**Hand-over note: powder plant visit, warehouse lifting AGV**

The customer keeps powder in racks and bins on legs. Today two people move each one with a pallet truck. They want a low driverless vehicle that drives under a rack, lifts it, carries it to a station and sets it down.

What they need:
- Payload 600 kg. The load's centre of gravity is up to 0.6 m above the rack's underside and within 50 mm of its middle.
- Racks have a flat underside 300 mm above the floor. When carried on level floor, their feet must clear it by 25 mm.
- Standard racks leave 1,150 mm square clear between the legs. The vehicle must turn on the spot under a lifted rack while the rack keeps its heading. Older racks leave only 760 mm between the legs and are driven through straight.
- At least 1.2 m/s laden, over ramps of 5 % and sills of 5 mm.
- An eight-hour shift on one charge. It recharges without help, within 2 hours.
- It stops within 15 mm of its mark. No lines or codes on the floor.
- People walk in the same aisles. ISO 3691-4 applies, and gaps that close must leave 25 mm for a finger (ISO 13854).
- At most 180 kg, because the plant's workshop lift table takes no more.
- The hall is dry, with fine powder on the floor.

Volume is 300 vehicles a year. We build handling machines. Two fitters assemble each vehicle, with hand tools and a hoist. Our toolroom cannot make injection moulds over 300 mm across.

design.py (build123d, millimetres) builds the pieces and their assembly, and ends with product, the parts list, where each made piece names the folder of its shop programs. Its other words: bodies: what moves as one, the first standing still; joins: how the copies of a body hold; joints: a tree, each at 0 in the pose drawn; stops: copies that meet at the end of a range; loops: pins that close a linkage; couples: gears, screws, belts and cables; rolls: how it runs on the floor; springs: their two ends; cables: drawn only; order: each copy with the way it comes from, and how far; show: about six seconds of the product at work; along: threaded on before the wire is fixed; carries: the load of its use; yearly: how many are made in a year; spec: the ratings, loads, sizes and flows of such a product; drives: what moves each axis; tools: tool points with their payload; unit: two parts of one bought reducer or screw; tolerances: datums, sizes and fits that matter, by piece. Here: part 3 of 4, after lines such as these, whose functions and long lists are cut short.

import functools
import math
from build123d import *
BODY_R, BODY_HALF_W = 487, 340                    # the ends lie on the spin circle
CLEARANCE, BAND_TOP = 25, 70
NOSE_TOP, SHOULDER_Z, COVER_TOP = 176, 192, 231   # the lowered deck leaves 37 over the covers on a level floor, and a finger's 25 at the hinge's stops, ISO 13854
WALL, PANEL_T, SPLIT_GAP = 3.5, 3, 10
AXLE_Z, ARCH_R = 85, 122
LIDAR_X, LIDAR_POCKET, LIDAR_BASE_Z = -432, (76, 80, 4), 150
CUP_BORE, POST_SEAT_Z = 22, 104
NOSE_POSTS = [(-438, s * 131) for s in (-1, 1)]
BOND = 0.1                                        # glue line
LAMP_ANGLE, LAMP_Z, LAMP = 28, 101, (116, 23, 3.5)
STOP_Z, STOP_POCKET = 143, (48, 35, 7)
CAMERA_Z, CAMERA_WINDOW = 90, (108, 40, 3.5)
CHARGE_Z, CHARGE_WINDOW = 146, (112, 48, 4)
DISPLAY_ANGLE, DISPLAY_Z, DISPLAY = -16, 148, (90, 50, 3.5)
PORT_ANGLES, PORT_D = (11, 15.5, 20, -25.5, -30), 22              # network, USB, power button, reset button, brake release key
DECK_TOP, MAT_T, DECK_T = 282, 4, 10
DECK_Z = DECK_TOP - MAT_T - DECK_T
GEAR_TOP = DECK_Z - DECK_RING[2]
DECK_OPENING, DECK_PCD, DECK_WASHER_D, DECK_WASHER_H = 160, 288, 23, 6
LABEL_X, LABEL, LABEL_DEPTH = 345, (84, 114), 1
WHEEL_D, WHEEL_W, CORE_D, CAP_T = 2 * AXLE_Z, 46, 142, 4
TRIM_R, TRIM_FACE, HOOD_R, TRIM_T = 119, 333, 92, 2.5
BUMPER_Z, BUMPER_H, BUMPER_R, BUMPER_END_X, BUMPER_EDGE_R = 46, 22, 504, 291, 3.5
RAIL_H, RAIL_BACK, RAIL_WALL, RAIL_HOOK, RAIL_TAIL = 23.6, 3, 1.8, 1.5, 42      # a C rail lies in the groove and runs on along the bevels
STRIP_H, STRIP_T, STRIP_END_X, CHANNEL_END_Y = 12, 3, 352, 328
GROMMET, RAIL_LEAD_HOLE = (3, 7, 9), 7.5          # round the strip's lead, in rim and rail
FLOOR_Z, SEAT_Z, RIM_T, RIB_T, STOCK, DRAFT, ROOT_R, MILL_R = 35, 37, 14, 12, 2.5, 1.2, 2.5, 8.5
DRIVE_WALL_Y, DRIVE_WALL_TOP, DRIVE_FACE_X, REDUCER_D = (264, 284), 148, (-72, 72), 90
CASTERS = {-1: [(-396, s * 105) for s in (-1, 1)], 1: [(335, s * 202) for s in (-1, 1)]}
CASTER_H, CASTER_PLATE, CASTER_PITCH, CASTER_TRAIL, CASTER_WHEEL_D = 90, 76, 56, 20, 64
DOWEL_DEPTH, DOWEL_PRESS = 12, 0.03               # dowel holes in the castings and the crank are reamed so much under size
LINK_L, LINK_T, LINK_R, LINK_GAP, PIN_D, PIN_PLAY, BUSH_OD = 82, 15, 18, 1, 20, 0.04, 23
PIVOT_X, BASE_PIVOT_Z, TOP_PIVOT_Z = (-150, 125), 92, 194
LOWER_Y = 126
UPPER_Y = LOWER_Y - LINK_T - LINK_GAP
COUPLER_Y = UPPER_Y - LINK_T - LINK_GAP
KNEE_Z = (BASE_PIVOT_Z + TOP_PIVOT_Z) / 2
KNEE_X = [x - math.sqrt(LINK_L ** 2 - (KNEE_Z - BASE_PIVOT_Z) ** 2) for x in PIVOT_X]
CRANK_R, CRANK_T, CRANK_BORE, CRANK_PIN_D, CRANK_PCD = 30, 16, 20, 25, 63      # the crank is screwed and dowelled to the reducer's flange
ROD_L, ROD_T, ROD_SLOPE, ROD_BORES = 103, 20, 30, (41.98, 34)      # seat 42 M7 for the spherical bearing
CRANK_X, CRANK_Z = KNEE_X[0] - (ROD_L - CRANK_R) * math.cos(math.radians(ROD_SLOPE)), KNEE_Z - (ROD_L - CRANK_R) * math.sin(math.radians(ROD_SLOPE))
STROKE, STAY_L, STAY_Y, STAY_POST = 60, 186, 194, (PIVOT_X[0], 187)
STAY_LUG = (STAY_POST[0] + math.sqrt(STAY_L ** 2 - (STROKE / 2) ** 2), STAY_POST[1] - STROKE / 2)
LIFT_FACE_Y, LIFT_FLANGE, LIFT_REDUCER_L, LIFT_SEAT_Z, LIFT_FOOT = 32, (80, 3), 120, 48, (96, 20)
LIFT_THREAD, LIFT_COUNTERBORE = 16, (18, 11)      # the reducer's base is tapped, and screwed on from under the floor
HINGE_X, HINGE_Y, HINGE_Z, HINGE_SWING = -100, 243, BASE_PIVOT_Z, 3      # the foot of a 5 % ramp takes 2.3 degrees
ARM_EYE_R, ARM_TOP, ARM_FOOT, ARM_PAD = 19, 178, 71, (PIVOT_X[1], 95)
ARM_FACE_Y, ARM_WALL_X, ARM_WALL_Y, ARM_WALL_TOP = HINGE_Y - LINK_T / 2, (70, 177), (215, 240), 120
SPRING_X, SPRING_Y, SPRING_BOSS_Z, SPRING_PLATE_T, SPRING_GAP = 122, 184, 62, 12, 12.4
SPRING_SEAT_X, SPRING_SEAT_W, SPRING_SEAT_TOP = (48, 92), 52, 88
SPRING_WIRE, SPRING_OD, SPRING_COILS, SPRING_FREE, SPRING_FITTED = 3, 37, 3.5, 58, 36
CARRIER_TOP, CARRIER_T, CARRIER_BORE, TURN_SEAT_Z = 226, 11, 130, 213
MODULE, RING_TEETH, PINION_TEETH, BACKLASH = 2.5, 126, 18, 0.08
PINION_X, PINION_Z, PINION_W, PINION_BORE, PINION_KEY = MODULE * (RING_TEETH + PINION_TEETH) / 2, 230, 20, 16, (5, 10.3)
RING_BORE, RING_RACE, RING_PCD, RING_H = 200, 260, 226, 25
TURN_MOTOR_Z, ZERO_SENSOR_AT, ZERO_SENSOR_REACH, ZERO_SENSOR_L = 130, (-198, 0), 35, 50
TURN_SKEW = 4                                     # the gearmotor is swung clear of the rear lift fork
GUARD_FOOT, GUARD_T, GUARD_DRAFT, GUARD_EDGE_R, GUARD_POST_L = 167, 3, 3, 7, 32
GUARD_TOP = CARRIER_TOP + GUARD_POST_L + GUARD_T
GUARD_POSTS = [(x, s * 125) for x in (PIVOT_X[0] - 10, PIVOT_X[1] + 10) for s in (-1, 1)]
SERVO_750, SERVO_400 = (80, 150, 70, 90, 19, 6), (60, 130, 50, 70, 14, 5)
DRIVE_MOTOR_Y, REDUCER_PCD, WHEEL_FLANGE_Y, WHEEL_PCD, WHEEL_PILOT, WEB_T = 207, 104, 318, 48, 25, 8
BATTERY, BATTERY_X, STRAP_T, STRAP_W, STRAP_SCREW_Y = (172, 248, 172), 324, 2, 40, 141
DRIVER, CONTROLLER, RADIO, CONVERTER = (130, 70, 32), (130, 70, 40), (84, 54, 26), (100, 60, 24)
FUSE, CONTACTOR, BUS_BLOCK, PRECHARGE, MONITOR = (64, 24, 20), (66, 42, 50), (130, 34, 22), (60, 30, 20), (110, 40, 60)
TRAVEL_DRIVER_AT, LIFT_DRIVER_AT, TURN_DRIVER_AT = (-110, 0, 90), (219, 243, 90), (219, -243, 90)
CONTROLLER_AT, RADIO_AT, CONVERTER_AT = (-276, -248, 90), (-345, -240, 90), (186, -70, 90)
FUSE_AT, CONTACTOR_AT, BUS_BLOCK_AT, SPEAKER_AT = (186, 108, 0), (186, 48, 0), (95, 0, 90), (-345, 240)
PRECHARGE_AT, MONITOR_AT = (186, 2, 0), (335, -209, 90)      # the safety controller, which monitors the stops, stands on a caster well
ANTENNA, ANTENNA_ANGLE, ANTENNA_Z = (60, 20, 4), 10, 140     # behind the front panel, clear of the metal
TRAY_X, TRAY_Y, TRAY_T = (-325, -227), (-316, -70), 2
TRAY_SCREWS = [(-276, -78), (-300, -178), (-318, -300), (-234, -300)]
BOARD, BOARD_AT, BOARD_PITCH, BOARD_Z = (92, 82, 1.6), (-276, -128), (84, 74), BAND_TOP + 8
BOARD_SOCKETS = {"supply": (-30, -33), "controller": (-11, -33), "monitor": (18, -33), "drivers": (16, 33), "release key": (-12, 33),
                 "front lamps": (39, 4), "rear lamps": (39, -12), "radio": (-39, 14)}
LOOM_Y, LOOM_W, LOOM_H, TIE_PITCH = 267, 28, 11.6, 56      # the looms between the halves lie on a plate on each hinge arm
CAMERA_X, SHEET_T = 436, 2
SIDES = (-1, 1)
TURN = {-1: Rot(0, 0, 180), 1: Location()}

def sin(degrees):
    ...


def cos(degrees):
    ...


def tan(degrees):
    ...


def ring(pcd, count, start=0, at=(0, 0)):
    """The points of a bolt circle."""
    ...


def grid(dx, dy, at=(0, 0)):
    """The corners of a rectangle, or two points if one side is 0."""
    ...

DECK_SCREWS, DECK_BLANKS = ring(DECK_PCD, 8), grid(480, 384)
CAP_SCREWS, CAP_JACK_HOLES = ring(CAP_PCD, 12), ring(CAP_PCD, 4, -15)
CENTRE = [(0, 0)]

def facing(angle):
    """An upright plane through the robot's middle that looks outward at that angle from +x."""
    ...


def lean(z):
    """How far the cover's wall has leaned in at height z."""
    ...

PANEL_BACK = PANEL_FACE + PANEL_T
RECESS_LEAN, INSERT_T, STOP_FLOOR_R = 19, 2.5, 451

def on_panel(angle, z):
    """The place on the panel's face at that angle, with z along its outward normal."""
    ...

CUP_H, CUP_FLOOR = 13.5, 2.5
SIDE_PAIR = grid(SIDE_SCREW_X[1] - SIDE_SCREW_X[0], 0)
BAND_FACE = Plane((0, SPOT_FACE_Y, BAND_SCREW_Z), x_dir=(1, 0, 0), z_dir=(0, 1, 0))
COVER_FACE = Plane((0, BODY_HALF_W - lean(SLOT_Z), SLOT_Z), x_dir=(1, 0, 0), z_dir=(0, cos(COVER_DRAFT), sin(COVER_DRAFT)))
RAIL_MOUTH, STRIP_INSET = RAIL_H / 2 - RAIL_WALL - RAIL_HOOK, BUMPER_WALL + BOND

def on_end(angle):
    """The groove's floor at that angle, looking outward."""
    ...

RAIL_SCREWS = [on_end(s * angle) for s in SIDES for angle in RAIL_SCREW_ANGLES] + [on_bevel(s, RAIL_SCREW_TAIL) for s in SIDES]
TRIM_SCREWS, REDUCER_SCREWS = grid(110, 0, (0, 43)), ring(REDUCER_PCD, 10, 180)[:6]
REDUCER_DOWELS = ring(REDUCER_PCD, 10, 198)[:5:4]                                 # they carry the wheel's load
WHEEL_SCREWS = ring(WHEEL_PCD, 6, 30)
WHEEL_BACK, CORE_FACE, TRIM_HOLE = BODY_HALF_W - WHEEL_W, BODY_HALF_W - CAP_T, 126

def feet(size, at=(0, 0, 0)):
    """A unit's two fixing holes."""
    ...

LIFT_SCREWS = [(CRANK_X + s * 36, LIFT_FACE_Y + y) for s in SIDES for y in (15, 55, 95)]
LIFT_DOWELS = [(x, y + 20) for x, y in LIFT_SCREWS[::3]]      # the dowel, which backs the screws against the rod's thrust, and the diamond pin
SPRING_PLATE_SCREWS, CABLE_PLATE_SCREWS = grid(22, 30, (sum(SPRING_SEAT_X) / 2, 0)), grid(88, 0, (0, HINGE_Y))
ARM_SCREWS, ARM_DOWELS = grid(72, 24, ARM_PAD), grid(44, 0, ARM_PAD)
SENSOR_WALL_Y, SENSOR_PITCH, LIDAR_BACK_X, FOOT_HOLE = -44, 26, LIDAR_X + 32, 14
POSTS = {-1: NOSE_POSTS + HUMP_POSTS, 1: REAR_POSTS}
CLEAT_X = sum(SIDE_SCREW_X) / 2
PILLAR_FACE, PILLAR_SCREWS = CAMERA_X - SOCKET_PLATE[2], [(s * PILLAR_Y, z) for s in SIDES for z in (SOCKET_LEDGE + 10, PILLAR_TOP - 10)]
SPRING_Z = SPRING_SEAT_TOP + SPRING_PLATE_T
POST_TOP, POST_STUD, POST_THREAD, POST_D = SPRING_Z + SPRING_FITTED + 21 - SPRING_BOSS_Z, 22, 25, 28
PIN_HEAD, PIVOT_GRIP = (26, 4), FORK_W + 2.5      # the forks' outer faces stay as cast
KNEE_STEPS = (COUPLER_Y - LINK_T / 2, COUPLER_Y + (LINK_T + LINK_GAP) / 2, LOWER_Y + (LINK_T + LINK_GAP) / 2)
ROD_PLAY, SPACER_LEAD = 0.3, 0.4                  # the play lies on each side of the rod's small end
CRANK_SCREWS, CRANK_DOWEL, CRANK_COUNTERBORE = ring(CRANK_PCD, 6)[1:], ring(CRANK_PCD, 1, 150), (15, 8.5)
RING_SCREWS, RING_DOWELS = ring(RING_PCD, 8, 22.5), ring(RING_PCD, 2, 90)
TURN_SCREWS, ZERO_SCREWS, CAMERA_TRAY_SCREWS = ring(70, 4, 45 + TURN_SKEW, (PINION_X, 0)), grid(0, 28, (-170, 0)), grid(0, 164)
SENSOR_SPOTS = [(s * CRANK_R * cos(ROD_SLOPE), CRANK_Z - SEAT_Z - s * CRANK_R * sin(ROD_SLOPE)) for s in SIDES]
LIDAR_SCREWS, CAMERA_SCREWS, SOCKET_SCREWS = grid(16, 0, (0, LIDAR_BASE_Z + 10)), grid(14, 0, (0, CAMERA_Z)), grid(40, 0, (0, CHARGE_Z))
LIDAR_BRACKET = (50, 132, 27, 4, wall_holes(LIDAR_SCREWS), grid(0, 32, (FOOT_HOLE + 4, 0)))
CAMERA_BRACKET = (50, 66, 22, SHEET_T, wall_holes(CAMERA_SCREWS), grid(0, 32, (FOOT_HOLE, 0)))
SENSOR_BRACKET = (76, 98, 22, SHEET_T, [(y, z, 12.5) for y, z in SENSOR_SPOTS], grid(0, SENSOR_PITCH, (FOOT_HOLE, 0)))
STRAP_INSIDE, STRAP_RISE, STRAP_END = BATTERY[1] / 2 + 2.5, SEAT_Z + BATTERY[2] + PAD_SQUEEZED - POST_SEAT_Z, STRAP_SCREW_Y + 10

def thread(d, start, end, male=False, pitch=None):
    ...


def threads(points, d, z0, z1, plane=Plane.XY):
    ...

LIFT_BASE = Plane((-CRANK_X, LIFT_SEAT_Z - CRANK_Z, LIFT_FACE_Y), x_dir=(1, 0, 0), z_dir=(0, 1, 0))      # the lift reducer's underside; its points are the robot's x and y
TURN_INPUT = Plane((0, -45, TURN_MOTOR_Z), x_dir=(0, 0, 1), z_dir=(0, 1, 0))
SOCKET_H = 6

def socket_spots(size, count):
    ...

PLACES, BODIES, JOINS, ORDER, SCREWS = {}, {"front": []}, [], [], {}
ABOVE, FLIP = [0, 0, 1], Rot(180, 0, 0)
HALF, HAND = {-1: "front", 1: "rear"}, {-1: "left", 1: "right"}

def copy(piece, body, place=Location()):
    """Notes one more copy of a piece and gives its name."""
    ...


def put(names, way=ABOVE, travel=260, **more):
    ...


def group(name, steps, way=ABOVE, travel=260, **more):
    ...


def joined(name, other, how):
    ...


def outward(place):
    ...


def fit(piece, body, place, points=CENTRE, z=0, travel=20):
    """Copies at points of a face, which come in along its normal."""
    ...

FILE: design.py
def screws(kind, d, length, body, points, z, place=Location()):
    """Every screw and post in metal goes in with medium threadlocker."""
    piece = f"{kind} screw M{d}x{length}"
    SCREWS[piece] = kind, d, length
    return fit(piece, body, place, points, z, length + 2)


def axle(x, y, z, way):
    """A place whose z runs across the robot, toward that side, and whose y is up."""
    return Plane((x, y, z), x_dir=(-way, 0, 0), z_dir=(0, way, 0)).location


def between(a, b, y):
    """A place at the pivot a (x, z) whose x points at the pivot b and whose z runs toward -y."""
    return Plane((a[0], y, a[1]), x_dir=(b[0] - a[0], 0, b[1] - a[1]), z_dir=(0, -1, 0)).location


def standing(at, z=SEAT_Z):
    return Pos(at[0], at[1], z) * Rot(0, 0, at[2])


DRIVE_PARTS = {}


def gearmotor(joint, reducer, watts, frame, moves, place, flange, clock=0):
    """The steps that screw a servo motor to its reducer."""
    servo, rotor, motor = SERVO_750 if watts == 750 else SERVO_400, f"{joint} rotor", f"Servo {watts} W"
    gears = [copy(reducer, frame, place), copy(f"{reducer} output", moves, place * Rot(0, 0, clock)), copy(f"{reducer} sun", rotor, flange)]
    parts = [copy(f"{motor} {part}", rotor if part == "rotor" else frame, flange) for part in ("stator", "rotor", "brake", "encoder")]
    DRIVE_PARTS[joint] = parts[:2], gears[:0:-1]
    return [put(gears), put(parts, outward(flange * FLIP), 40), screws("Cap", servo[5], 20, frame, ring(servo[3], 4, 45), 8, flange * FLIP)]


def pinned(body, x, y, z, way, push=260, approach=None):
    """A pivot pin that is brought up along its approach and pushed in toward that side, and its circlip."""
    place = axle(x, y - way * PIVOT_GRIP / 2, z, way)
    name = copy("Pivot pin", body, place)
    step = put(name, path=[[0, -way * push, 0], approach]) if approach else put(name, [0, -way, 0], push)
    return [step, put(joined(copy("Circlip", body, place * Pos(0, 0, PIVOT_GRIP + 0.05)), name, "snap"), [0, way, 0], 6)]


def bushed(piece, body, a, b, y):
    """A link with a bush pressed into each eye, as a group."""
    place = between(a, b, y + LINK_T / 2)
    name = copy(piece, body, place)
    bushes = [joined(copy("Link bush", body, place * Pos(x, 0, 0)), name, "press") for x in (0, math.dist(a, b))]
    return {"group": body, "steps": [put(name), put(bushes, [0, -1, 0], 20)]}


def diamond_pin(owner, body, place, at, mate):
    """A diamond pin pressed into a face, with its lands across the line to the dowel or pilot at mate."""
    turn = math.degrees(math.atan2(mate[1] - at[1], mate[0] - at[0]))
    return put(joined(copy("Diamond pin", body, place * Pos(*at) * Rot(0, 0, turn)), owner, "press"), outward(place), 20)


def switch_in(body, place, reach, piece="Proximity switch"):
    """An inductive switch whose face stands out by reach from a sheet that lies under the place."""
    name = copy(piece, body, place * Pos(0, 0, reach))
    return [put(name, outward(place), 45), fit("Switch nut", body, place, travel=reach + 13), fit("Switch nut", body, place * FLIP, z=SHEET_T, travel=30)]


# ---- Front chassis and drive units
CHASSIS = {end: copy(f"{HALF[end].title()} chassis", HALF[end]) for end in SIDES}
ORDER += [put(CHASSIS[-1])]
for s in SIDES:
    wheel, place = f"{HAND[s]} wheel", axle(0, 0, AXLE_Z, s)
    ORDER += [put([joined(copy("Short dowel", "front", place * Pos(x, y, DRIVE_WALL_Y[1] - 10)), CHASSIS[-1], "press") for x, y in REDUCER_DOWELS], [0, s, 0], 20)]
    ORDER += group(f"{HAND[s]} gearmotor", gearmotor(wheel, "Wheel reducer", 750, "front", wheel, place, place * Pos(0, 0, DRIVE_MOTOR_Y)), path=[[0, s * 8, 0], [0, 0, 200]])
    ORDER += [screws("Cap", 6, 16, "front", REDUCER_SCREWS, DRIVE_WALL_Y[1] + 7, place)]

# ---- Rear chassis, hinge and casters
steps = [put(CHASSIS[1])]
for s in SIDES:
    place, wall = axle(0, s * HINGE_Y + LINK_T / 2, 0, -1), axle(0, s * ARM_FACE_Y, 0, s)
    arm = copy("Hinge arm", "rear", place)
    ORDER += [{"group": f"{HAND[s]} arm", "steps": [put(arm), put(joined(copy("Link bush", "rear", place * Pos(HINGE_X, HINGE_Z)), arm, "press"), [0, -1, 0], 20)]}]
    steps += [put([joined(copy("Dowel", "rear", wall * Pos(-s * x, z, -DOWEL_DEPTH)), CHASSIS[1], "press") for x, z in ARM_DOWELS], [0, s, 0], 20),
              put(f"@{HAND[s]} arm", [0, s, 0], 20), screws("Cap", 10, 35, "rear", [(-s * x, z) for x, z in ARM_SCREWS], LINK_T, wall)]
ORDER += group("rear half", steps)
for s in SIDES:
    ORDER += pinned("front", HINGE_X, s * HINGE_Y, HINGE_Z, -s)
    at, seat = Pos(SPRING_X, s * SPRING_Y, 0), SPRING_Z + SPRING_FITTED
    ORDER += [fit("Spring post", "rear", at, z=SPRING_BOSS_Z, travel=30), put(copy("Spring plate", "front", Pos(0, s * SPRING_Y, SPRING_SEAT_TOP))),
              screws("Cap", 8, 25, "front", SPRING_PLATE_SCREWS, SPRING_Z, Pos(0, s * SPRING_Y, 0))]
    ORDER += [fit(piece, "rear", at, z=z, travel=80) for piece, z in (("Stop sleeve", SPRING_Z + SPRING_GAP), ("Hinge spring", SPRING_Z), ("Spring washer", seat), ("Locknut", seat + 3))]
CASTER_NAMES = {f"{HALF[end]} {HAND[s]} caster": (HALF[end], at) for end in SIDES for s, at in zip(SIDES, CASTERS[end])}
for name, (half, at) in CASTER_NAMES.items():
    ORDER += [put([copy(piece, body, Pos(*at)) for piece, body in (("Caster plate", half), ("Caster fork", name), ("Caster wheels", f"{name} wheels"))], [0, 0, -1], 100),
              screws("Cap", 8, 25, half, grid(CASTER_PITCH, CASTER_PITCH, at), POST_SEAT_Z)]

# ---- Arches, wheels and cable plates
for s in SIDES:
    wheel, place, way = f"{HAND[s]} wheel", axle(0, 0, AXLE_Z, s), [0, s, 0]
    ORDER += [put(copy("Wheel arch", "front", place), way, 70), screws("Button", 4, 10, "front", TRIM_SCREWS, DRIVE_WALL_Y[1] + TRIM_T, place)]
    core = copy("Wheel core", wheel, place)
    ORDER += group(wheel, [put(core), put(joined(copy("Tread", wheel, place), core, "overmould"), way, 60)], way, 70)
    ORDER += [screws("Cap", 8, 20, wheel, WHEEL_SCREWS, WHEEL_FLANGE_Y + WEB_T, place), fit("Wheel cap", wheel, place, z=CORE_FACE),
              screws("Countersunk", 4, 12, wheel, CAP_SCREWS, BODY_HALF_W, place)]
    place = Pos(0, 0, ARM_TOP) * TURN[s]
    plate = copy("Cable plate", "rear", place)
    ORDER += [put(plate), screws("Button", 4, 10, "rear", CABLE_PLATE_SCREWS, SHEET_T, place),
              {"put": [joined(copy("Cable tie", "rear", place * Pos(*at)), plate, "tie") for at in grid(TIE_PITCH, 0, (0, LOOM_Y))], "in_place": "tied"}]

# ---- Electrics on the floor
for piece, half, at in (("Travel driver", "front", TRAVEL_DRIVER_AT), ("Servo driver", "rear", LIFT_DRIVER_AT), ("Servo driver", "rear", TURN_DRIVER_AT)):
    ORDER += [put(copy("Thermal pad", half, standing(at))), put(copy(piece, half, standing(at, SEAT_Z + 0.5))), screws("Cap", 4, 12, half, feet(DRIVER, at), SEAT_Z + 3.5)]
for piece, half, size, at in (("Radio", "front", RADIO, RADIO_AT), ("Converter", "rear", CONVERTER, CONVERTER_AT), ("Fuse", "rear", FUSE, FUSE_AT),
                              ("Contactor", "rear", CONTACTOR, CONTACTOR_AT), ("Precharge", "rear", PRECHARGE, PRECHARGE_AT), ("Distribution block", "rear", BUS_BLOCK, BUS_BLOCK_AT)):
    ORDER += [put(copy(piece, half, standing(at))), screws("Cap", 4, 12, half, feet(size, at), SEAT_Z + 3)]
ORDER += [put(copy("Speaker", "front", Pos(*SPEAKER_AT, SEAT_Z))), screws("Cap", 4, 12, "front", grid(53, 53, SPEAKER_AT), SEAT_Z + 2)]
ORDER += [put(copy("Safety controller", "rear", standing(MONITOR_AT, POST_SEAT_Z))), screws("Cap", 4, 12, "rear", feet(MONITOR, MONITOR_AT), POST_SEAT_Z + 3)]

# ---- Controls
tray = copy("Electronics tray", "front", Pos(0, 0, BAND_TOP))
clinched = [copy("Board standoff", "front", Pos(x, y, BAND_TOP)) for x, y in grid(*BOARD_PITCH, BOARD_AT)]
clinched += [copy("Clinch nut", "front", Pos(x, y, BAND_TOP) * FLIP) for x, y in feet(CONTROLLER, CONTROLLER_AT)]
# Standoffs and nuts are clinched
ORDER += group("tray", [put(tray), put([joined(name, tray, "press") for name in clinched], [0, 0, -1], 15)])

ORDER += [screws("Cap", 5, 12, "front", TRAY_SCREWS, BAND_TOP + TRAY_T), put(copy("Controller", "front", standing(CONTROLLER_AT, BAND_TOP + TRAY_T))),
          screws("Cap", 4, 8, "front", feet(CONTROLLER, CONTROLLER_AT), BAND_TOP + TRAY_T + 3), put(copy("Safety board", "front", Pos(*BOARD_AT, BOARD_Z))),
          screws("Cap", 3, 8, "front", grid(*BOARD_PITCH, BOARD_AT), BOARD_Z + BOARD[2])]

# ---- Lift
CRANK_AT = (CRANK_X, CRANK_Z)
CRANK_PIN_AT = (CRANK_X - CRANK_R * cos(ROD_SLOPE), CRANK_Z - CRANK_R * sin(ROD_SLOPE))
KNEES = [(x, KNEE_Z) for x in KNEE_X]
KNEE_SHAFTS = [copy("Knee shaft", "knee frame", axle(x, 0, z, 1)) for x, z in KNEES]
place = axle(CRANK_X, LIFT_FACE_Y, CRANK_Z, -1)
crank = between(CRANK_AT, CRANK_PIN_AT, LIFT_FACE_Y - LIFT_FLANGE[1])
rod = between(CRANK_PIN_AT, KNEES[0], 0)
rod_name = copy("Connecting rod", "rod", rod * Pos(0, 0, -ROD_T / 2))
crank_name = copy("Crank", "crank", crank)
ORDER += [put(joined(copy("Dowel", "front", Pos(*LIFT_DOWELS[0], LIFT_SEAT_Z - DOWEL_DEPTH)), CHASSIS[-1], "press")),
          diamond_pin(CHASSIS[-1], "front", Pos(0, 0, LIFT_SEAT_Z), LIFT_DOWELS[1], LIFT_DOWELS[0])]
# The crank takes its pin on the bench, so that no pressing force goes through the reducer's bearings
ORDER += [{"group": "pinned crank", "steps": [put(crank_name), diamond_pin(crank_name, "crank", crank * FLIP, (CRANK_DOWEL[0][0], -CRANK_DOWEL[0][1]), CENTRE[0])]}]
ORDER += group("lift gearmotor", gearmotor("lift", "Lift reducer", 750, "front", "crank", place, place * Pos(0, 0, -LIFT_REDUCER_L), 180 + ROD_SLOPE) + [
    put("@pinned crank", outward(crank), 20), screws("Cap", 8, 20, "crank", CRANK_SCREWS, CRANK_T - CRANK_COUNTERBORE[1], crank)])
ORDER += [screws("Cap", 10, 25, "front", [(x, -y) for x, y in LIFT_SCREWS], -CLEARANCE - LIFT_COUNTERBORE[1], FLIP)]
couplers = [copy("Coupling link", "knee frame", axle(x, s * (COUPLER_Y + LINK_T / 2), KNEE_Z, -s)) for s, x in zip(SIDES, KNEE_X[::-1])]
JOINS += [[name, shaft, "press"] for name in couplers for shaft in KNEE_SHAFTS]
spacers = [put(copy("Rod spacer", "knee frame", axle(KNEE_X[0], s * (ROD_T / 2 + ROD_PLAY), KNEE_Z, s)), [0, s, 0], 135) for s in SIDES]
# The knee frame is pressed together on the bench, with the rod between its spacers on the front shaft, and goes onto the crank pin as a whole
ORDER += group("knee frame", [put(rod_name), put([joined(copy("Spherical bearing outer ring", "rod", rod), rod_name, "press"), copy("Spherical bearing inner ring", "crank", rod)], [0, -1, 0], 30),
                              put(joined(copy("Rod bush", "rod", rod * Pos(ROD_L, 0, -ROD_T / 2)), rod_name, "press"), [0, -1, 0], 30), put(KNEE_SHAFTS[0], [0, 1, 0], 160),
                              *spacers, put(couplers[0], [0, -1, 0], 60), put(KNEE_SHAFTS[1], [0, 1, 0], 60), put(couplers[1], [0, 1, 0], 60)],
               path=[[0, -ROD_T - 1, 0], [0, 0, 200]])
ORDER += [fit("Crank washer", "crank", rod, z=ROD_T / 2), screws("Cap", 10, 20, "crank", CENTRE, ROD_T / 2 + 2.5, rod)]
LINKS = [(f"{HALF[end]} {HAND[s]}", HALF[end], x, knee, s) for end, x, knee in zip(SIDES, PIVOT_X, KNEES) for s in SIDES]
for corner, half, x, knee, s in LINKS:
    ORDER += [bushed("Lift link", f"{corner} upper link", knee, (x, TOP_PIVOT_Z), s * UPPER_Y), put(f"@{corner} upper link", path=[[0, s * (147 - UPPER_Y), 0], [0, 0, 200]]),
              bushed("Lift link", f"{corner} lower link", knee, (x, BASE_PIVOT_Z), s * LOWER_Y),
              put(f"@{corner} lower link", path=[[0, s * (147 - LOWER_Y), 0], [0, 0, 200]], turn={"at": [knee[0], 0, knee[1]], "axis": [0, 1, 0], "angle": -60})]
    clip = copy("Circlip", "knee frame", axle(knee[0], s * (KNEE_STEPS[2] + 0.05), KNEE_Z, s))
    ORDER += [put(joined(clip, KNEE_SHAFTS[half == "rear"], "snap"), path=[[0, s * 8, 0], [0, 0, 200]])]
    ORDER += pinned(half, x, s * LOWER_Y, BASE_PIVOT_Z, s, 72, [0, 0, 200])

# ---- Lift sensors
place = Pos(CRANK_X, SENSOR_WALL_Y, SEAT_Z) * Rot(0, 0, 90)
LIFT_SENSORS = [(CRANK_X - y, SEAT_Z + z) for y, z in SENSOR_SPOTS]      # they see the crank pin's screw at both dead centres
ORDER += group("lift sensors", [put(copy("Sensor bracket", "front", place))] + [step for x, z in LIFT_SENSORS for step in switch_in("front", axle(x, SENSOR_WALL_Y + SHEET_T, z, 1), 17)],
               path=[[0, 0, 4], [0, -8, 0], [0, 0, 200]])
ORDER += [screws("Cap", 4, 12, "front", SENSOR_BRACKET[5], SHEET_T, place)]

# ---- Carrier and turntable
place, top = Pos(PINION_X, 0, 0), Pos(0, 0, CARRIER_TOP)
MESH, TURN_UNIT = 180 / PINION_TEETH, place * Rot(0, 0, TURN_SKEW)
TURN_FLANGE = TURN_UNIT * TURN_INPUT.location
carrier = copy("Lift carrier", "carrier")
STAYS = {s: f"{HAND[s]} restraining link" for s in SIDES}
ORDER += [bushed("Restraining link", STAYS[s], STAY_POST, STAY_LUG, s * STAY_Y) for s in SIDES]
stays = [step for s in SIDES for step in (put(f"@{STAYS[s]}", [0, 0, -1], 80), *pinned("carrier", STAY_LUG[0], s * STAY_Y, STAY_LUG[1], -s, 70))]
ORDER += [{"group": "turntable gearmotor", "steps": gearmotor("turntable", "Turn reducer", 400, "carrier", "pinion", TURN_UNIT, TURN_FLANGE, MESH - TURN_SKEW)}]
ORDER += group("carrier", [put(carrier), put("@turntable gearmotor", [0, 0, -1], 80), screws("Button", 6, 20, "carrier", TURN_SCREWS, CARRIER_TOP), *stays])
for corner, half, x, knee, s in LINKS:
    ORDER += pinned("carrier", x, s * UPPER_Y, TOP_PIVOT_Z, *((s, 52, [-200, 0, 0]) if half == "front" else (-s,)))
for s in SIDES:
    ORDER += pinned("front", STAY_POST[0], s * STAY_Y, STAY_POST[1], -s, 55, [0, 0, 200])
ORDER += group("zero sensor", [put(copy("Zero bracket", "carrier", top))] + switch_in("carrier", top * Pos(*ZERO_SENSOR_AT, SHEET_T), ZERO_SENSOR_REACH, "Zero switch"))
ORDER += [screws("Button", 5, 12, "carrier", ZERO_SCREWS, SHEET_T, top), put(joined(copy("Dowel", "carrier", top * Pos(*RING_DOWELS[0], -10)), carrier, "press")),
          diamond_pin(carrier, "carrier", top, RING_DOWELS[1], RING_DOWELS[0]),
          put([copy("Slewing inner ring", "carrier"), copy("Slewing gear ring", "deck")]), screws("Cap", 8, 25, "carrier", RING_SCREWS, RING_H - 10, top),
          put(copy("Pinion", "pinion", place * Pos(0, 0, PINION_Z) * Rot(0, 0, MESH))), fit("Pinion washer", "pinion", place, z=PINION_Z + PINION_W),
          screws("Button", 5, 12, "pinion", CENTRE, PINION_Z + PINION_W + 1.5, place)]
ORDER += group("camera tray", [put(copy("Upward camera", "carrier", top)), put(copy("Camera tray", "carrier", top)), screws("Button", 4, 10, "carrier", grid(38, 38), SHEET_T, top)])
ORDER += [screws("Button", 4, 10, "carrier", CAMERA_TRAY_SCREWS, SHEET_T, top), fit("Guard post", "carrier", top, GUARD_POSTS),
          put(copy("Lift guard", "carrier")), screws("Button", 5, 12, "carrier", GUARD_POSTS, GUARD_TOP)]

# ---- Sensors, bumpers and battery
place, face = Pos(-CAMERA_X, 0, SEAT_Z), facing(180).offset(CAMERA_X).location
ORDER += group("front camera", [put(copy("Camera bracket", "front", place)), fit("Depth camera", "front", face), screws("Button", 4, 10, "front", CAMERA_SCREWS, SHEET_T, face * Rot(0, 180, 0))])
ORDER += [screws("Cap", 4, 12, "front", CAMERA_BRACKET[5], SHEET_T, place)]
place, face = facing(0).offset(PILLAR_FACE).location, facing(0).offset(CAMERA_X).location
ORDER += group("rear camera", [put(copy("Socket bracket", "rear", place)), fit("Depth camera", "rear", face), fit("Charging socket", "rear", face),
                               screws("Cap", 4, 12, "rear", CAMERA_SCREWS + SOCKET_SCREWS, 0, place * Rot(0, 180, 0))])
ORDER += [screws("Cap", 6, 20, "rear", PILLAR_SCREWS, 0, face)]
for end, half in HALF.items():
    lead = TURN[end] * on_end(0).offset(RAIL_BACK - GROMMET[2]).location
    rail = copy("Bumper rail", half, TURN[end])
    ORDER += [put(joined(copy("Grommet", half, lead), CHASSIS[end], "glue"), outward(lead), 20), put(rail, [end, 0, 0], 220)]
    ORDER += [screws("Countersunk", 3, 10, half, CENTRE, RAIL_BACK, TURN[end] * seat.location) for seat in RAIL_SCREWS]
    bumper = joined(copy("Bumper", half, TURN[end]), rail, "snap")
    joined(bumper, CHASSIS[end], "glue")          # only its tips, beyond the rail
    cushions = [joined(copy("Bumper cushion", half, TURN[end] * side), rail, "glue") for side in (Location(), Pos(0, 0, 2 * BUMPER_Z) * FLIP)]
    strip = copy("Contact strip", half, TURN[end])
    JOINS += [[strip, cushion, "glue"] for cushion in cushions]
    ORDER += [put(names, [end, 0, 0], 220) for names in (cushions, strip, bumper)]
place = Pos(LIDAR_BACK_X, 0, SEAT_Z)
ORDER += group("lidar", [put(copy("Lidar bracket", "front", place)), put([copy(piece, "front", Pos(LIDAR_X, 0, 0)) for piece in ("Lidar base", "Lidar head")], [-1, 0, 0], 20),
                         screws("Button", 4, 10, "front", LIDAR_SCREWS, LIDAR_BACK_X + LIDAR_BRACKET[3], Plane.YZ.location)])
ORDER += [screws("Cap", 4, 12, "front", LIDAR_BRACKET[5], LIDAR_BRACKET[3], place)]
place = Pos(CASTERS[1][0][0], 0, POST_SEAT_Z)
strap = copy("Battery strap", "rear", place)
ORDER += [put(copy("Battery", "rear", Pos(BATTERY_X, 0, SEAT_Z)))]
ORDER += group("battery strap", [put(strap), put(joined(copy("Battery pad", "rear", place * Pos(0, 0, STRAP_RISE)), strap, "glue"), [0, 0, -1], 110)])
ORDER += [screws("Cap", 5, 12, "rear", grid(0, 2 * STRAP_SCREW_Y), STRAP_T, place)]

# ---- Covers and deck
for end in (1, -1):
    half, out = HALF[end], [end, 0, 0]
    cleats = [Pos(end * CLEAT_X, 0, 0) * TURN[s] for s in SIDES]
    for place in cleats:
        ORDER += [put(copy("Cover cleat", half, place)), fit("Washer M6", half, place * BAND_FACE.location, SIDE_PAIR), screws("Button", 6, 20, half, SIDE_PAIR, 1.6, place * BAND_FACE.location)]
    cups = {at: (NOSE_TOP if at in NOSE_POSTS else COVER_TOP) - WALL - CUP_H for at in POSTS[end]}
    ORDER += [put([copy("Short cover post" if at in NOSE_POSTS else "Long cover post", half, Pos(*at, POST_SEAT_Z)) for at in cups])]
    shell = copy(f"{half.title()} cover", half)
    plate = joined(copy(f"{half.title()} panel", half, TURN[end]), shell, "glue")
    steps = [put(plate), put(joined(copy("Camera window", half, TURN[end]), plate, "glue"), [-end, 0, 0], 30)]
    for s in SIDES:
        place = TURN[end] * Rot(0, 0, s * LAMP_ANGLE)
        inward = outward(place * Rot(0, -90, 0))
        lens = joined(copy("Lamp lens", half, place), plate, "glue")
        steps += [put(lens, inward, 20), put(joined(copy("Light strip", half, place), lens, "glue"), inward, 20)]
    stop = place * facing(0).location * Pos(0, STOP_Z, STOP_FLOOR_R)
    steps += [put(joined(copy("Stop pocket", half, place), plate, "glue"), inward, 20), put([copy(piece, half, stop) for piece in ("Stop button body", "Stop button head")], outward(stop), 60),
              fit("Panel nut", half, stop * FLIP, z=8), put(copy("Stop button contacts", half, stop), inward, 20)]
    if end > 0:
        steps += [put(joined(copy("Display", half, Rot(0, 0, DISPLAY_ANGLE)), plate, "glue"), outward(Rot(0, 0, DISPLAY_ANGLE) * Rot(0, -90, 0)), 20)]
        for piece, angle in zip(("Network port", "USB port", "Power button", "Reset button", "Brake release switch"), PORT_ANGLES):
            steps += [fit(piece, half, on_panel(angle, STOP_Z), travel=30), fit("Panel nut", half, on_panel(angle, STOP_Z) * FLIP, z=PANEL_T + 6.2, travel=25)]
    else:
        steps += [put([joined(copy("Antenna", half, TURN[end] * Rot(0, 0, s * ANTENNA_ANGLE)), plate, "glue") for s in SIDES], [1, 0, 0], 20)]
    ORDER += [{"group": f"{half} panel", "steps": steps}]
    ORDER += group(f"{half} cover", [put(shell), put(f"@{half} panel", path=[[-end * 1, 0, 0], [0, 0, -130]]),
                                     put([joined(copy("Screw cup", half, Pos(*at, z)), shell, "glue") for at, z in cups.items()], [0, 0, -1], 30)],
                   *((out, 520) if end > 0 else (ABOVE, 260)))
    ORDER += [screws("Button", 5, 12, half, [at], z + CUP_FLOOR) for at, z in cups.items()]
    for place in cleats * (end > 0):              # the front cover's slots stay empty
        ORDER += [fit("Washer M6", half, place * COVER_FACE.location, SIDE_PAIR), screws("Button", 6, 20, half, SIDE_PAIR, 1.6, place * COVER_FACE.location)]
ORDER += [put(copy("Deck ring", "deck", Pos(0, 0, GEAR_TOP)))]
deck = copy("Deck", "deck", Pos(0, 0, DECK_Z))
ORDER += group("deck", [put(deck), put(joined(copy("Deck mat", "deck", Pos(0, 0, DECK_Z + DECK_T)), deck, "glue")),
                        put(joined(copy("Deck label", "deck", Pos(LABEL_X, 0, DECK_Z + DECK_T - LABEL_DEPTH)), deck, "glue")),
                        screws("Button", 6, 8, "deck", [ZERO_SENSOR_AT], -DECK_Z, FLIP)])      # its head is the zero sensor's target
ORDER += [fit("Deck washer", "deck", Location(), DECK_SCREWS + DECK_BLANKS, DECK_TOP - DECK_WASHER_H),
          screws("Countersunk", 8, 40, "deck", DECK_SCREWS, DECK_TOP), screws("Countersunk", 8, 14, "deck", DECK_BLANKS, DECK_TOP)]


# ======================================================================== Looms
def cable(d, colour, *route):
    """A cable round the corners of a route, bent at 3.5 diameters; a body's name holds for the corners after it."""
    corners = []
    for item in route:
        if isinstance(item, str):
            body = item
        else:
            corners.append((body, Vector(item)))
    ways = [(b - a).normalized() for (_, a), (_, b) in zip(corners, corners[1:])]
    through = [(*corners[0], ways[0])]
    for (body, corner), before, after in zip(corners[1:], ways, ways[1:]):
        reach = max(3.5 * d * tan(before.get_angle(after) / 2), 1.5 * d)
        through += [(body, corner - before * reach, before), (body, corner + after * reach, after)]
    through.append((*corners[-1], ways[-1]))
    return {"d": d, "finish": f"{colour} rubber", "through": [[body, [round(v, 2) for v in at], [round(v, 4) for v in way]] for body, at, way in through]}


def sockets(size, at, count, z=SEAT_Z):
    return [tuple((standing(at, z) * Pos(x, y, size[2] + SOCKET_H)).position) for x, y in socket_spots(size, count)]


def rise(socket, z):
    return socket, (*socket[:2], z)


def drop(z, socket):
    return (*socket[:2], z), socket


def polar(r, angle, z):
    return r * cos(angle), r * sin(angle), z


def trunk(side, across, up):
    """In its lane along that side's cable plate; the free length from there to the front half takes up the hinge's swing."""
    y, z = side * (LOOM_Y + across), ARM_TOP + SHEET_T + up
    return (85, y, z), (-72, y, z), "front"


TRAVEL, LIFT_DRIVER, TURN_DRIVER = sockets(DRIVER, TRAVEL_DRIVER_AT, 9, SEAT_Z + 0.5), sockets(DRIVER, LIFT_DRIVER_AT, 5, SEAT_Z + 0.5), sockets(DRIVER, TURN_DRIVER_AT, 5, SEAT_Z + 0.5)
BUS, FUSED, SWITCHED, CONVERTED = sockets(BUS_BLOCK, BUS_BLOCK_AT, 6), sockets(FUSE, FUSE_AT, 2), sockets(CONTACTOR, CONTACTOR_AT, 4), sockets(CONVERTER, CONVERTER_AT, 2)
CONTROL, NETWORK = sockets(CONTROLLER, CONTROLLER_AT, 12, BAND_TOP + TRAY_T), sockets(RADIO, RADIO_AT, 6)
MONITORED, PRECHARGED = sockets(MONITOR, MONITOR_AT, 10, POST_SEAT_Z), sockets(PRECHARGE, PRECHARGE_AT, 2)
SAFETY = {name: (BOARD_AT[0] + x, BOARD_AT[1] + y, BOARD_Z + BOARD[2]) for name, (x, y) in BOARD_SOCKETS.items()}
TERMINAL_X, PACK_TOP, STOP_BACK, STRIP_BACK, LAMP_BACK = BATTERY_X - BATTERY[0] / 2 - 8, SEAT_Z + BATTERY[2] + 9, STOP_FLOOR_R - 47, BUMPER_R - STRIP_INSET - STRIP_T, 475.8
PORT_BACK, PORT_Z, ANTENNA_R = 457, STOP_Z - 1, BODY_R - PANEL_BACK - lean(ANTENNA_Z) - BOND - ANTENNA[2]


def port(k, reach):
    return polar(PORT_BACK, PORT_ANGLES[k], PORT_Z), polar(PORT_BACK - reach, PORT_ANGLES[k], PORT_Z)


def at_turn_motor(x, y, z):
    return tuple((TURN_UNIT * Pos(x, y, TURN_MOTOR_Z + z)).position)


# Rails
#   48 V drive rail: pack (40 Ah, 60 A, 120 A for 10 s) - fuse 80 A - contactor 100 A - distribution block, all in 16 mm2.
#     Branches: travel 63 A in 10 mm2 (40 A rated, 90 A for the 3 s of peak torque), lift 25 A in 4 mm2, turntable 15 A in 1.5 mm2.
#     The precharge module bridges the contactor through its resistor, and fills the drivers' capacitors before the contactor closes.
#   48 V auxiliary: the pack's own fused 10 A outlet, woken by the power button - converter. A flat pack cuts the drive rail first and keeps a reserve for this outlet.
#   Charge, 25 A in 4 mm2: charging socket - the pack's charge port, which its BMS keeps dead until the robot has docked.
#   24 V, 8 A: converter - safety board, fuse 6.3 A - 3 A for controller, radio and lamps; 2.5 A for the drivers' logic and the safety controller with lidar and coils; 2.5 A for the brakes.
# Motors: each has a power and brake lead and an encoder lead to its driver, whose output also releases the brake.
#   Wheels: travel driver, 2 x 20 A (50 A peak) in 2.5 mm2. Lift: servo driver, 20 A in 2.5 mm2. Turntable: servo driver, 11 A in 1.5 mm2.
# Stop circuit, ISO 3691-4: the safety controller reads both stop buttons on two channels, both contact strips, the lidar's OSSD pair, the reset button and the wheels' encoders.
#   Every stop is a safe stop 1, IEC 61800-5-2. The RUN output drops at once, and the motors brake at 0.8 m/s2 into the pack, which is charged to 95 % at most.
#     That takes 970 N of the rated 1060, laden and down a 5 % ramp. Only at rest do both safe outputs drop, so the spring brakes close without wear.
#   If the encoders show a wheel leaving that ramp, or the supply fails, the safe outputs drop at once: the brakes then give 1.6 m/s2, and take 340 J each. They are renewed after 200 such stops.
#   Each safe output feeds one safe-torque-off channel of the drivers and one force-guided relay in the brakes' supply. Relays and contactor report back before each reset.
#   After a button, a strip or the key, the contactor opens too, and all stays off until the reset button is pressed. A cleared lidar field restarts by itself, after 2 s.
#   At each charge every motor pushes against its closed brake with 80 % of the brake's rating; one that slips bars the start.
#   The lidar's protective field is 2 m long at 1.34 m/s, and shortens with the measured speed. Warning fields of 4 and 3 m first slow the robot to 0.8 and 0.3 m/s.
#     The motors stop it in 1.32 m, with 0.15 s of delay. Laden, down a 5 % ramp, on brakes worn to 80 % and after 0.1 s of coasting it needs 1.61 m;
#     the field adds 0.07 from the lidar to the bumper, 0.1 for the lidar's tolerance and 0.15 for a foot under the beam.
#   It travels nose first, and reverses only to dock or back off, at 0.05 m/s and with the deck down. The stop takes 3 mm on the motors and 8.3 on the brakes alone, after 0.15 s: within the bumper's 9 of overtravel.
#   Turning on the spot, the ends run along the spin circle at 0.15 m/s, and the bumpers' corners close on an obstacle at 0.05.
#   The release key feeds the wheel brakes past the relays with the drives off, so that a stopped robot can be pushed away.
# Sensors: lidar and network port on the radio's Ethernet switch; cameras, inductive switches, display, USB port, speaker and pack data on the controller.
# Each lead ends in a plug, those of the covers part at an inline plug, and the looms are also tied to the cover posts
CABLES = [
    cable(8.5, "red", "rear", (TERMINAL_X, 108, 118), *drop(118, FUSED[1])),
    cable(8.5, "red", "rear", *rise(FUSED[0], 125), *drop(125, SWITCHED[3])),
    cable(8.5, "red", "rear", *rise(SWITCHED[0], 146), *drop(124, BUS[4])),
    cable(8.5, "black", "rear", (TERMINAL_X, 68, 142), (158, 68, 142), (133, 22, 113), *drop(98, BUS[3])),
    cable(5, "red", "rear", (TERMINAL_X, 55, 144), (193, 55, 144), (140, 34, 140), (122, -20, 88), *drop(86, CONVERTED[1])),
    cable(4, "red", "rear", *rise(SWITCHED[1], 112), (150, 66, 108), (148, 50, 82), (152, 14, 80), *drop(80, PRECHARGED[0])),
    cable(10, "orange", "rear", *rise((CAMERA_X + 10, 0, CHARGE_Z + 22.5), PACK_TOP), (BATTERY_X + 75, 0, PACK_TOP)),
    cable(7, "red", "rear", *rise(BUS[2], 94), (10, 0, 122), "front", *drop(108, TRAVEL[5])),
    cable(7, "black", "rear", *rise(BUS[1], 94), (10, -14, 122), "front", *drop(108, TRAVEL[4])),
    cable(10, "orange", "rear", *rise(BUS[5], 104), (156, 92, 120), (176, 150, 122), *drop(118, LIFT_DRIVER[0])),
    cable(7.5, "orange", "rear", *rise(BUS[0], 94), (160, -100, 92), (182, -173, 88), *drop(112, TURN_DRIVER[2])),
    # Wheel motors
    *[cable(d, colour, "front", (-11, s * y, 131.5), (-40, s * y, 131.5), *drop(131.5, TRAVEL[4 + s * k])) for s in SIDES for d, colour, y, k in ((11, "orange", 76, 4), (5, "green", 63, 3))],
    # Lift motor
    cable(11, "orange", "rear", *rise(LIFT_DRIVER[3], 186), *trunk(1, 1, 5.6), (-175, 283, CRANK_Z + 46.5), (CRANK_X + 11, 283, CRANK_Z + 46.5)),
    cable(5, "green", "rear", *rise(LIFT_DRIVER[4], 184), *trunk(1, 10, 2.6), (-170, 296, CRANK_Z + 46.5), (CRANK_X + 11, 296, CRANK_Z + 46.5)),
    # Turntable motor: loops that follow the carrier
    cable(9, "orange", "carrier", at_turn_motor(42, -156, 0), at_turn_motor(102, -156, 0), "rear", (294, -308, 132), *drop(132, TURN_DRIVER[0])),
    cable(5, "green", "carrier", at_turn_motor(36, -174.5, 0), at_turn_motor(36, -186, 0), "rear", (277, -269, 121), *drop(129, TURN_DRIVER[1])),
    # 24 V, and the chain of CAN, quick stop, safe torque off and brake supply
    cable(5, "red", "rear", *rise(CONVERTED[0], 88), (120, -78, 79), (72, -67, 91), (58, -38, 88), (10, -36, 105), "front", (-60, -40, 90), (-85, -84, 96), (-205, -86, 98), (-244, -112, 114), *drop(114, SAFETY["supply"])),
    cable(7, "violet", "front", *rise(SAFETY["drivers"], 108), (-180, -66, 104), (-158, -40, 100), *drop(102, TRAVEL[2])),
    cable(7, "violet", "rear", *rise(LIFT_DRIVER[2], 184), *trunk(1, -9, 3.6), (-112, 240, 150), (-70, 170, 120), (-62, 80, 104), *drop(104, TRAVEL[6])),
    cable(7, "violet", "rear", *rise(LIFT_DRIVER[1], 104), (241, 177, 102), (229, 117, 90), (229, -130, 88), *drop(108, TURN_DRIVER[3])),
    cable(5, "grey", "front", *rise(SAFETY["controller"], 138), *drop(138, CONTROL[11])),
    # Safety controller: board, encoders, lidar, stop buttons, strips, reset button, precharge and contactor; release key
    cable(7, "yellow", "rear", *rise(MONITORED[3], 198), *trunk(-1, -6.1, 7.8), (-190, -240, 168), (-212, -200, 150), *drop(140, SAFETY["monitor"])),
    cable(4, "green", "rear", *rise(MONITORED[4], 192), *trunk(-1, -11.9, 7.3), (-112, -208, 149), (-82, -168, 120), (-69, -82, 112), *drop(100, TRAVEL[3])),
    cable(5, "yellow", "rear", *rise(MONITORED[2], 194), *trunk(-1, 0.2, 7), (-200, -248, 168), (-270, -172, 169), (LIDAR_X + 22, -44, 160), (LIDAR_X + 22, -32, 160)),
    cable(4, "yellow", "rear", *rise(MONITORED[0], 192), *trunk(-1, 7.9, 6.4), (-200, -262, 166), (-272, -184, 170), polar(STOP_BACK - 32, 208, STOP_Z), polar(STOP_BACK, 208, STOP_Z)),
    cable(4, "yellow", "rear", polar(STOP_BACK, 28, STOP_Z), polar(STOP_BACK - 30, 28, STOP_Z), (304, 148, 216), (304, -140, 216), *drop(204, MONITORED[7])),
    cable(3, "yellow", "rear", *rise(MONITORED[1], 192), *trunk(-1, 4.4, 8), (-201, -255, 168), (-272, -177, 164), (-416, -70, 134), (-424, -31, 112), (-424, -31, 50), (-454, -31, BUMPER_Z), (-454, 0, BUMPER_Z), (-STRIP_BACK, 0, BUMPER_Z)),
    cable(3, "yellow", "rear", (STRIP_BACK, 0, BUMPER_Z), (454, 0, BUMPER_Z), (454, -44, 68), (450, -90, 68), (432, -93, 115), (410, -180, 144), (370, -196, 186), *drop(186, MONITORED[6])),
    cable(3, "blue", "rear", *port(3, 24), (378, -200, 192), *drop(192, MONITORED[5])),
    cable(4, "grey", "rear", *rise(PRECHARGED[1], 80), (222, -20, 78), (224, -134, 80), (296, -138, 122), (300, -160, 188), *drop(188, MONITORED[8])),
    cable(4, "grey", "rear", *rise(SWITCHED[2], 112), (222, 34, 112), (228, -10, 104), (230, -132, 102), (300, -143, 152), (308, -149, 186), *drop(186, MONITORED[9])),
    cable(5, "grey", "rear", *port(4, 28), (356, -276, 160), (290, -268, 180), *trunk(-1, -11.4, 2.6), (-192, -232, 156), (-200, -172, 152), (-250, -150, 150), *drop(144, SAFETY["release key"])),
    # Lamps
    cable(4, "white", "front", polar(LAMP_BACK, 203, LAMP_Z), polar(461, 203, LAMP_Z), polar(455, 203, 128), (-310, -135, 122), *drop(106, SAFETY["front lamps"])),
    cable(4, "white", "front", polar(LAMP_BACK, 204.5, LAMP_Z), polar(460, 204.5, LAMP_Z), polar(450, 204.5, 119), (-385, -100, 119), (-385, 100, 119), polar(450, 155.5, 119), polar(460, 155.5, LAMP_Z), polar(LAMP_BACK, 155.5, LAMP_Z)),
    cable(4, "white", "rear", polar(LAMP_BACK, -24, LAMP_Z), polar(458, -24, LAMP_Z), (373, -280, 125), (296, -272, 172), *trunk(-1, -6.5, 2.1), (-196, -240, 154), (-208, -190, 136), *drop(132, SAFETY["rear lamps"])),
    cable(4, "white", "rear", polar(LAMP_BACK, -22.8, LAMP_Z), polar(461, -22.8, LAMP_Z), polar(448, -21, 116), (420, -110, 126), (420, 110, 126), polar(448, 21, 116), polar(461, 22.8, LAMP_Z), polar(LAMP_BACK, 22.8, LAMP_Z)),
    # Radio, lidar, cameras, switches and rear panel
    cable(3, "black", "front", polar(ANTENNA_R, 190, ANTENNA_Z), polar(450, 190, ANTENNA_Z), (-350, -160, 120), *drop(112, NETWORK[5])),
    cable(3, "black", "front", polar(ANTENNA_R, 170, ANTENNA_Z), polar(380, 170, ANTENNA_Z), (-336, -160, 120), *drop(116, NETWORK[4])),
    cable(5, "blue", "front", (LIDAR_X + 10, -32, 160), (LIDAR_X + 10, -70, 160), (-324, -160, 140), (-324, -205, 100), *drop(92, NETWORK[2])),
    cable(4, "red", "front", *rise(NETWORK[3], 88), (-322, -198, 88), *drop(104, SAFETY["radio"])),
    cable(5, "blue", "front", *rise(NETWORK[1], 140), *drop(140, CONTROL[5])),
    cable(4, "blue", "rear", *port(0, 23), (425, 79, 200), (417, -116, 196), (340, -288, 188), (290, -292, 188), *trunk(-1, 12, 6.4), (-200, -312, 160), (-290, -312, 150), *drop(130, NETWORK[0])),

    cable(4, "black", "rear", *port(1, 21), (420, 110, 184), (426, -140, 184), (366, -288, 181), (290, -288, 181), *trunk(-1, 11, 2.1), (-190, -299, 156), *drop(152, CONTROL[0])),
    cable(3, "black", "rear", *port(2, 21), polar(436, 20, PACK_TOP), (BATTERY_X + 60, 70, PACK_TOP), (BATTERY_X + 60, 20, PACK_TOP)),
    cable(4, "black", "rear", (BATTERY_X + 60, -20, PACK_TOP), (BATTERY_X + 60, -60, PACK_TOP), (418, -140, 212), (362, -280, 182), (290, -282, 181), *trunk(-1, 6.6, 2.1), (-190, -290, 152), *drop(148, CONTROL[1])),
    cable(4, "black", "rear", polar(458, DISPLAY_ANGLE, DISPLAY_Z), polar(438, DISPLAY_ANGLE, DISPLAY_Z), (404, -190, 164), (376, -287, 168), (280, -278, 176), *trunk(-1, 2.2, 2.1), (-190, -281, 159), *drop(131, CONTROL[2])),
    cable(4, "black", "rear", (CAMERA_X + 13, -45, CAMERA_Z), (CAMERA_X + 13, -70, CAMERA_Z), (425, -80, 170), (402, -185, 172), (372, -278, 150), (290, -278, 168), *trunk(-1, -2.2, 2.1), (-190, -272, 146), *drop(144, CONTROL[3])),
    cable(4, "black", "front", *rise((-CAMERA_X - 13, -30, CAMERA_Z + 12.5), 126), (-CAMERA_X - 2, -72, 130), (-390, -130, 138), (-318, -200, 134), *drop(146, CONTROL[4])),
    cable(3, "black", "front", *rise((*SPEAKER_AT, SEAT_Z + 35), 125), (-352, -40, 148), (-306, -200, 142), *drop(142, CONTROL[6])),
    *[cable(4, "black", "front", (x, -65, z), (x, -81, z), (x + dx, -84, top), (x + dx, -190, top), *drop(top, CONTROL[k])) for (x, z), dx, top, k in zip(LIFT_SENSORS, (-8, 6), (156, 152), (8, 7))],
    # Zero sensor and upward camera: loops that hang behind the front knee shaft and follow the carrier
    cable(4, "black", "carrier", *rise((*ZERO_SENSOR_AT, CARRIER_TOP + SHEET_T + ZERO_SENSOR_REACH - ZERO_SENSOR_L), 190), (-128, 52, 190), (-128, 52, 84), "front", (-132, -56, 114), (-226, -72, 114), (-250, -100, 124), (-264, -180, 130), *drop(132, CONTROL[10])),
    cable(4, "black", "carrier", (-25, 0, 200), (-90, 0, 200), (-122, 44, 196), (-122, 44, 84), "front", (-126, -62, 114), (-224, -78, 114), (-244, -104, 124), (-246, -180, 128), *drop(136, CONTROL[9])),
]


# ======================================================================== Joints
def hinge(name, on, moves, at, axis=(0, 1, 0), **more):
    return {"name": name, "type": "hinge", "on": on, "moves": moves, "at": list(at), "axis": list(axis), **more}


def loop(a, b, at):
    return {"between": [a, b], "at": list(at), "axis": [0, 1, 0]}


JOINTS = [hinge("chassis hinge", "front", "rear", (HINGE_X, 0, HINGE_Z), (0, -1, 0), range=[-HINGE_SWING, HINGE_SWING])]
for s in SIDES:
    wheel = f"{HAND[s]} wheel"
    JOINTS += [hinge(wheel, "front", wheel, (0, s * (BODY_HALF_W - WHEEL_W / 2), AXLE_Z)), hinge(f"{wheel} rotor", "front", f"{wheel} rotor", (0, s * DRIVE_MOTOR_Y, AXLE_Z))]
JOINTS += [hinge("lift", "front", "crank", (CRANK_X, LIFT_FACE_Y, CRANK_Z), range=[0, 180], after={"chassis hinge": 0}),      # half a turn of the crank raises the deck by 60
           hinge("lift rotor", "front", "lift rotor", (CRANK_X, LIFT_FACE_Y + LIFT_REDUCER_L, CRANK_Z)),
           hinge("crank pin", "crank", "rod", (CRANK_PIN_AT[0], 0, CRANK_PIN_AT[1])),
           *[hinge(STAYS[s], "front", STAYS[s], (STAY_POST[0], s * STAY_Y, STAY_POST[1])) for s in SIDES]]
LOOPS = [loop("rod", "knee frame", (KNEE_X[0], 0, KNEE_Z)), *[loop(STAYS[s], "carrier", (STAY_LUG[0], s * STAY_Y, STAY_LUG[1])) for s in SIDES]]
for k, (corner, half, x, knee, s) in enumerate(LINKS):
    lower, upper, at_knee, at_top = f"{corner} lower link", f"{corner} upper link", (knee[0], s * LOWER_Y, KNEE_Z), (x, s * UPPER_Y, TOP_PIVOT_Z)
    JOINTS += [hinge(lower, half, lower, (x, s * LOWER_Y, BASE_PIVOT_Z))] + [hinge("knee", lower, "knee frame", at_knee)] * (k == 0)
    JOINTS += [hinge(upper, "knee frame", upper, (knee[0], s * UPPER_Y, KNEE_Z))] + [hinge("carrier pivot", upper, "carrier", at_top)] * (k == 0)
    LOOPS += [loop(lower, "knee frame", at_knee), loop(upper, "carrier", at_top)] * (k > 0)
JOINTS += [hinge("turntable", "carrier", "deck", (0, 0, GEAR_TOP - RING_H / 2), ABOVE), hinge("pinion", "carrier", "pinion", (PINION_X, 0, TURN_SEAT_Z), ABOVE),
           hinge("turntable rotor", "carrier", "turntable rotor", TURN_FLANGE.position, outward(TURN_FLANGE))]
for name, (half, (x, y)) in CASTER_NAMES.items():
    JOINTS += [hinge(f"{name} swivel", half, name, (x, y, CASTER_H - 12), ABOVE), hinge(f"{name} wheels", name, f"{name} wheels", (x + CASTER_TRAIL, y, CASTER_WHEEL_D / 2))]


# ======================================================================== Pieces
def made(material, finish, *names, **more):
    return {name: {"folder": name.lower().replace(" ", "_"), "material": material, "finish": finish, **more} for name in names}


def bought(what, material, finish, grams, tapped_holes=None, **more):
    return {"bought": what, "material": material, "finish": finish, "grams": grams, **({"threads": tapped_holes} if tapped_holes else {}), **more}


def servo_pieces(watts, torque, brake, grams):
    what = f"servo motor 48 V {watts} W, {torque} N m at 3000 rpm, with 24 V spring holding brake of {brake} N m and encoder"
    parts = (("stator", "aluminium", "black paint"), ("rotor", "steel", "steel"), ("brake", "steel", "dark grey paint"), ("encoder", "pa6", "black plastic"))
    return {f"Servo {watts} W {part}": bought(what, material, finish, g) for (part, material, finish), g in zip(parts, grams)}


def reducer_pieces(name, what, grams, case_threads, output_threads):
    return {name: bought(what, "steel", "aluminium", grams[0], case_threads), f"{name} output": bought(what, "steel", "steel", grams[1], output_threads),
            f"{name} sun": bought(what, "steel", "steel", grams[2])}


def post_threads(length):
    return [thread(5, (0, 0, 0), (0, 0, -10), True), thread(5, (0, 0, length), (0, 0, length - 12))]


GREY, WHITE, PANEL_GREY = "#4f5d62", "#f1f3f4", "#ccd3d3"
POST_L = {"Short cover post": NOSE_TOP - WALL - CUP_H - POST_SEAT_Z, "Long cover post": COVER_TOP - WALL - CUP_H - POST_SEAT_Z, "Guard post": GUARD_POST_L}
CASTER = "AGV twin-wheel swivel caster, plate 76 x 76, polyurethane wheels 64, height 90, 300 kg"
SLEWING_RING = "sealed four-point slewing ring bearing 200 x 320 x 30, external gear module 2.5, 126 teeth"
STOP_BUTTON = "emergency stop button 22 mm, 32 mm head, twist release, 2 NC"
LIDAR, SPHERICAL = "safety laser scanner (lidar) 24 V 4 W, PL d, 270 degrees, switched protective fields to 3 m, two warning fields, two OSSD outputs, Ethernet", "spherical plain bearing GE25 25 x 42 x 20"
PORT_THREAD = [thread(PORT_D, (0, 0, -0.5), (0, 0, -13), True, 1.5)]
PIECES = {
    **made("aluminium A356", f"{GREY} paint", "Front chassis", "Rear chassis"),      # heat treated to T6 before machining
    **made("ABS", f"{WHITE} plastic", "Front cover", "Rear cover", "Screw cup", "Lift guard"),
    **made("ABS", f"{PANEL_GREY} plastic", "Front panel", "Rear panel"),
    **made("ABS", "black plastic", "Wheel arch"),
    **made("ABS", f"{GREY} plastic", "Stop pocket"),
    **made("PC", f"{PANEL_GREY} plastic", "Camera window"),
    **made("PC", "white plastic", "Lamp lens"),
    **made("PC", "#e4ecfb plastic", "Deck label"),
    **made("rubber EPDM", f"{GREY} rubber", "Bumper"),
    **made("foam", "dark grey rubber", "Bumper cushion"),      # firm open-cell polyurethane
    **made("rubber", "#cc8606 rubber", "Tread"),      # cast polyurethane of 93 Shore A
    **made("rubber NBR", "#222c2a rubber", "Deck mat"),
    **made("aluminium 6061-T6", "aluminium", "Deck", "Deck washer", "Deck ring"),
    **made("aluminium 6061-T6", f"{GREY} paint", "Wheel cap"),
    **made("aluminium 6063-T6", "aluminium", "Cover cleat"),
    **made("aluminium 6063-T6", "black anodised aluminium", "Bumper rail"),
    **made("cast iron", "black paint", "Wheel core"),
    **made("ductile iron", "black paint", "Lift carrier"),
    **made("structural steel S355", "zinc steel", "Lift link", "Coupling link", "Restraining link", "Connecting rod", "Hinge arm", "Spring plate", "Lidar bracket", "Socket bracket"),
    **made("alloy steel 42CrMo4", "blackened steel", "Pivot pin", "Knee shaft", "Crank", "Pinion"),
    **made("acetal (POM)", "black plastic", "Rod spacer"),
    **made("steel C45", "zinc steel", "Stop sleeve"),
    **made("steel C45", "zinc steel", "Spring post", threads=[thread(12, (0, 0, -4), (0, 0, -POST_STUD), True), thread(12, (0, 0, POST_TOP - POST_THREAD), (0, 0, POST_TOP), True)]),
    **made("spring steel", "blackened steel", "Hinge spring"),
    **made("galvanised steel DX51D", "zinc steel", "Camera bracket", "Sensor bracket", "Electronics tray", "Zero bracket", "Cable plate"),
    **made("steel DC01", "black paint", "Camera tray", "Battery strap"),
    **made("FR4", "green plastic", "Safety board"),
    **servo_pieces(750, 2.4, 2.5, (1900, 650, 750, 200)),
    **servo_pieces(400, 1.27, 1.3, (950, 320, 380, 120)),
    **reducer_pieces("Wheel reducer", "planetary wheel reducer 90, 20:1, flange output on taper roller bearings, lip seal", (2300, 1400, 180),
                     threads(ring(90, 4, 45), 6, DRIVE_MOTOR_Y, DRIVE_MOTOR_Y + 14), threads(WHEEL_SCREWS, 8, WHEEL_FLANGE_Y, WHEEL_FLANGE_Y - 15)),
    **reducer_pieces("Lift reducer", "planetary reducer 100 with tapped base, 200:1, 300 N m, flange output on taper roller bearings for 12 kN and 600 N m of tilt", (4600, 2200, 180),
                     threads(ring(90, 4, 45), 6, -LIFT_REDUCER_L, 14 - LIFT_REDUCER_L) + threads(LIFT_SCREWS, 10, 0, LIFT_THREAD, LIFT_BASE),
                     threads(CRANK_SCREWS, 8, LIFT_FLANGE[1], LIFT_FLANGE[1] - 15)),
    **reducer_pieces("Turn reducer", "right-angle planetary reducer 60, 30:1, 32 N m, keyed shaft 16", (1300, 500, 100),
                     threads(ring(70, 4, 45), 5, 0, 14, TURN_INPUT) + threads(ring(70, 4, 45), 6, TURN_SEAT_Z, TURN_SEAT_Z - 10),
                     threads(CENTRE, 5, PINION_Z + PINION_W - 0.3, PINION_Z + PINION_W - 13.3)),
    "Slewing inner ring": bought(SLEWING_RING, "steel", "blackened steel", 4100),
    "Slewing gear ring": bought(SLEWING_RING, "steel", "blackened steel", 4600, threads(DECK_SCREWS, 8, GEAR_TOP, GEAR_TOP - RING_H)),
    "Caster plate": bought(CASTER, "steel", "zinc steel", 500, threads(grid(CASTER_PITCH, CASTER_PITCH), 8, CASTER_H, CASTER_H - 12)),
    "Caster fork": bought(CASTER, "steel", "zinc steel", 420),
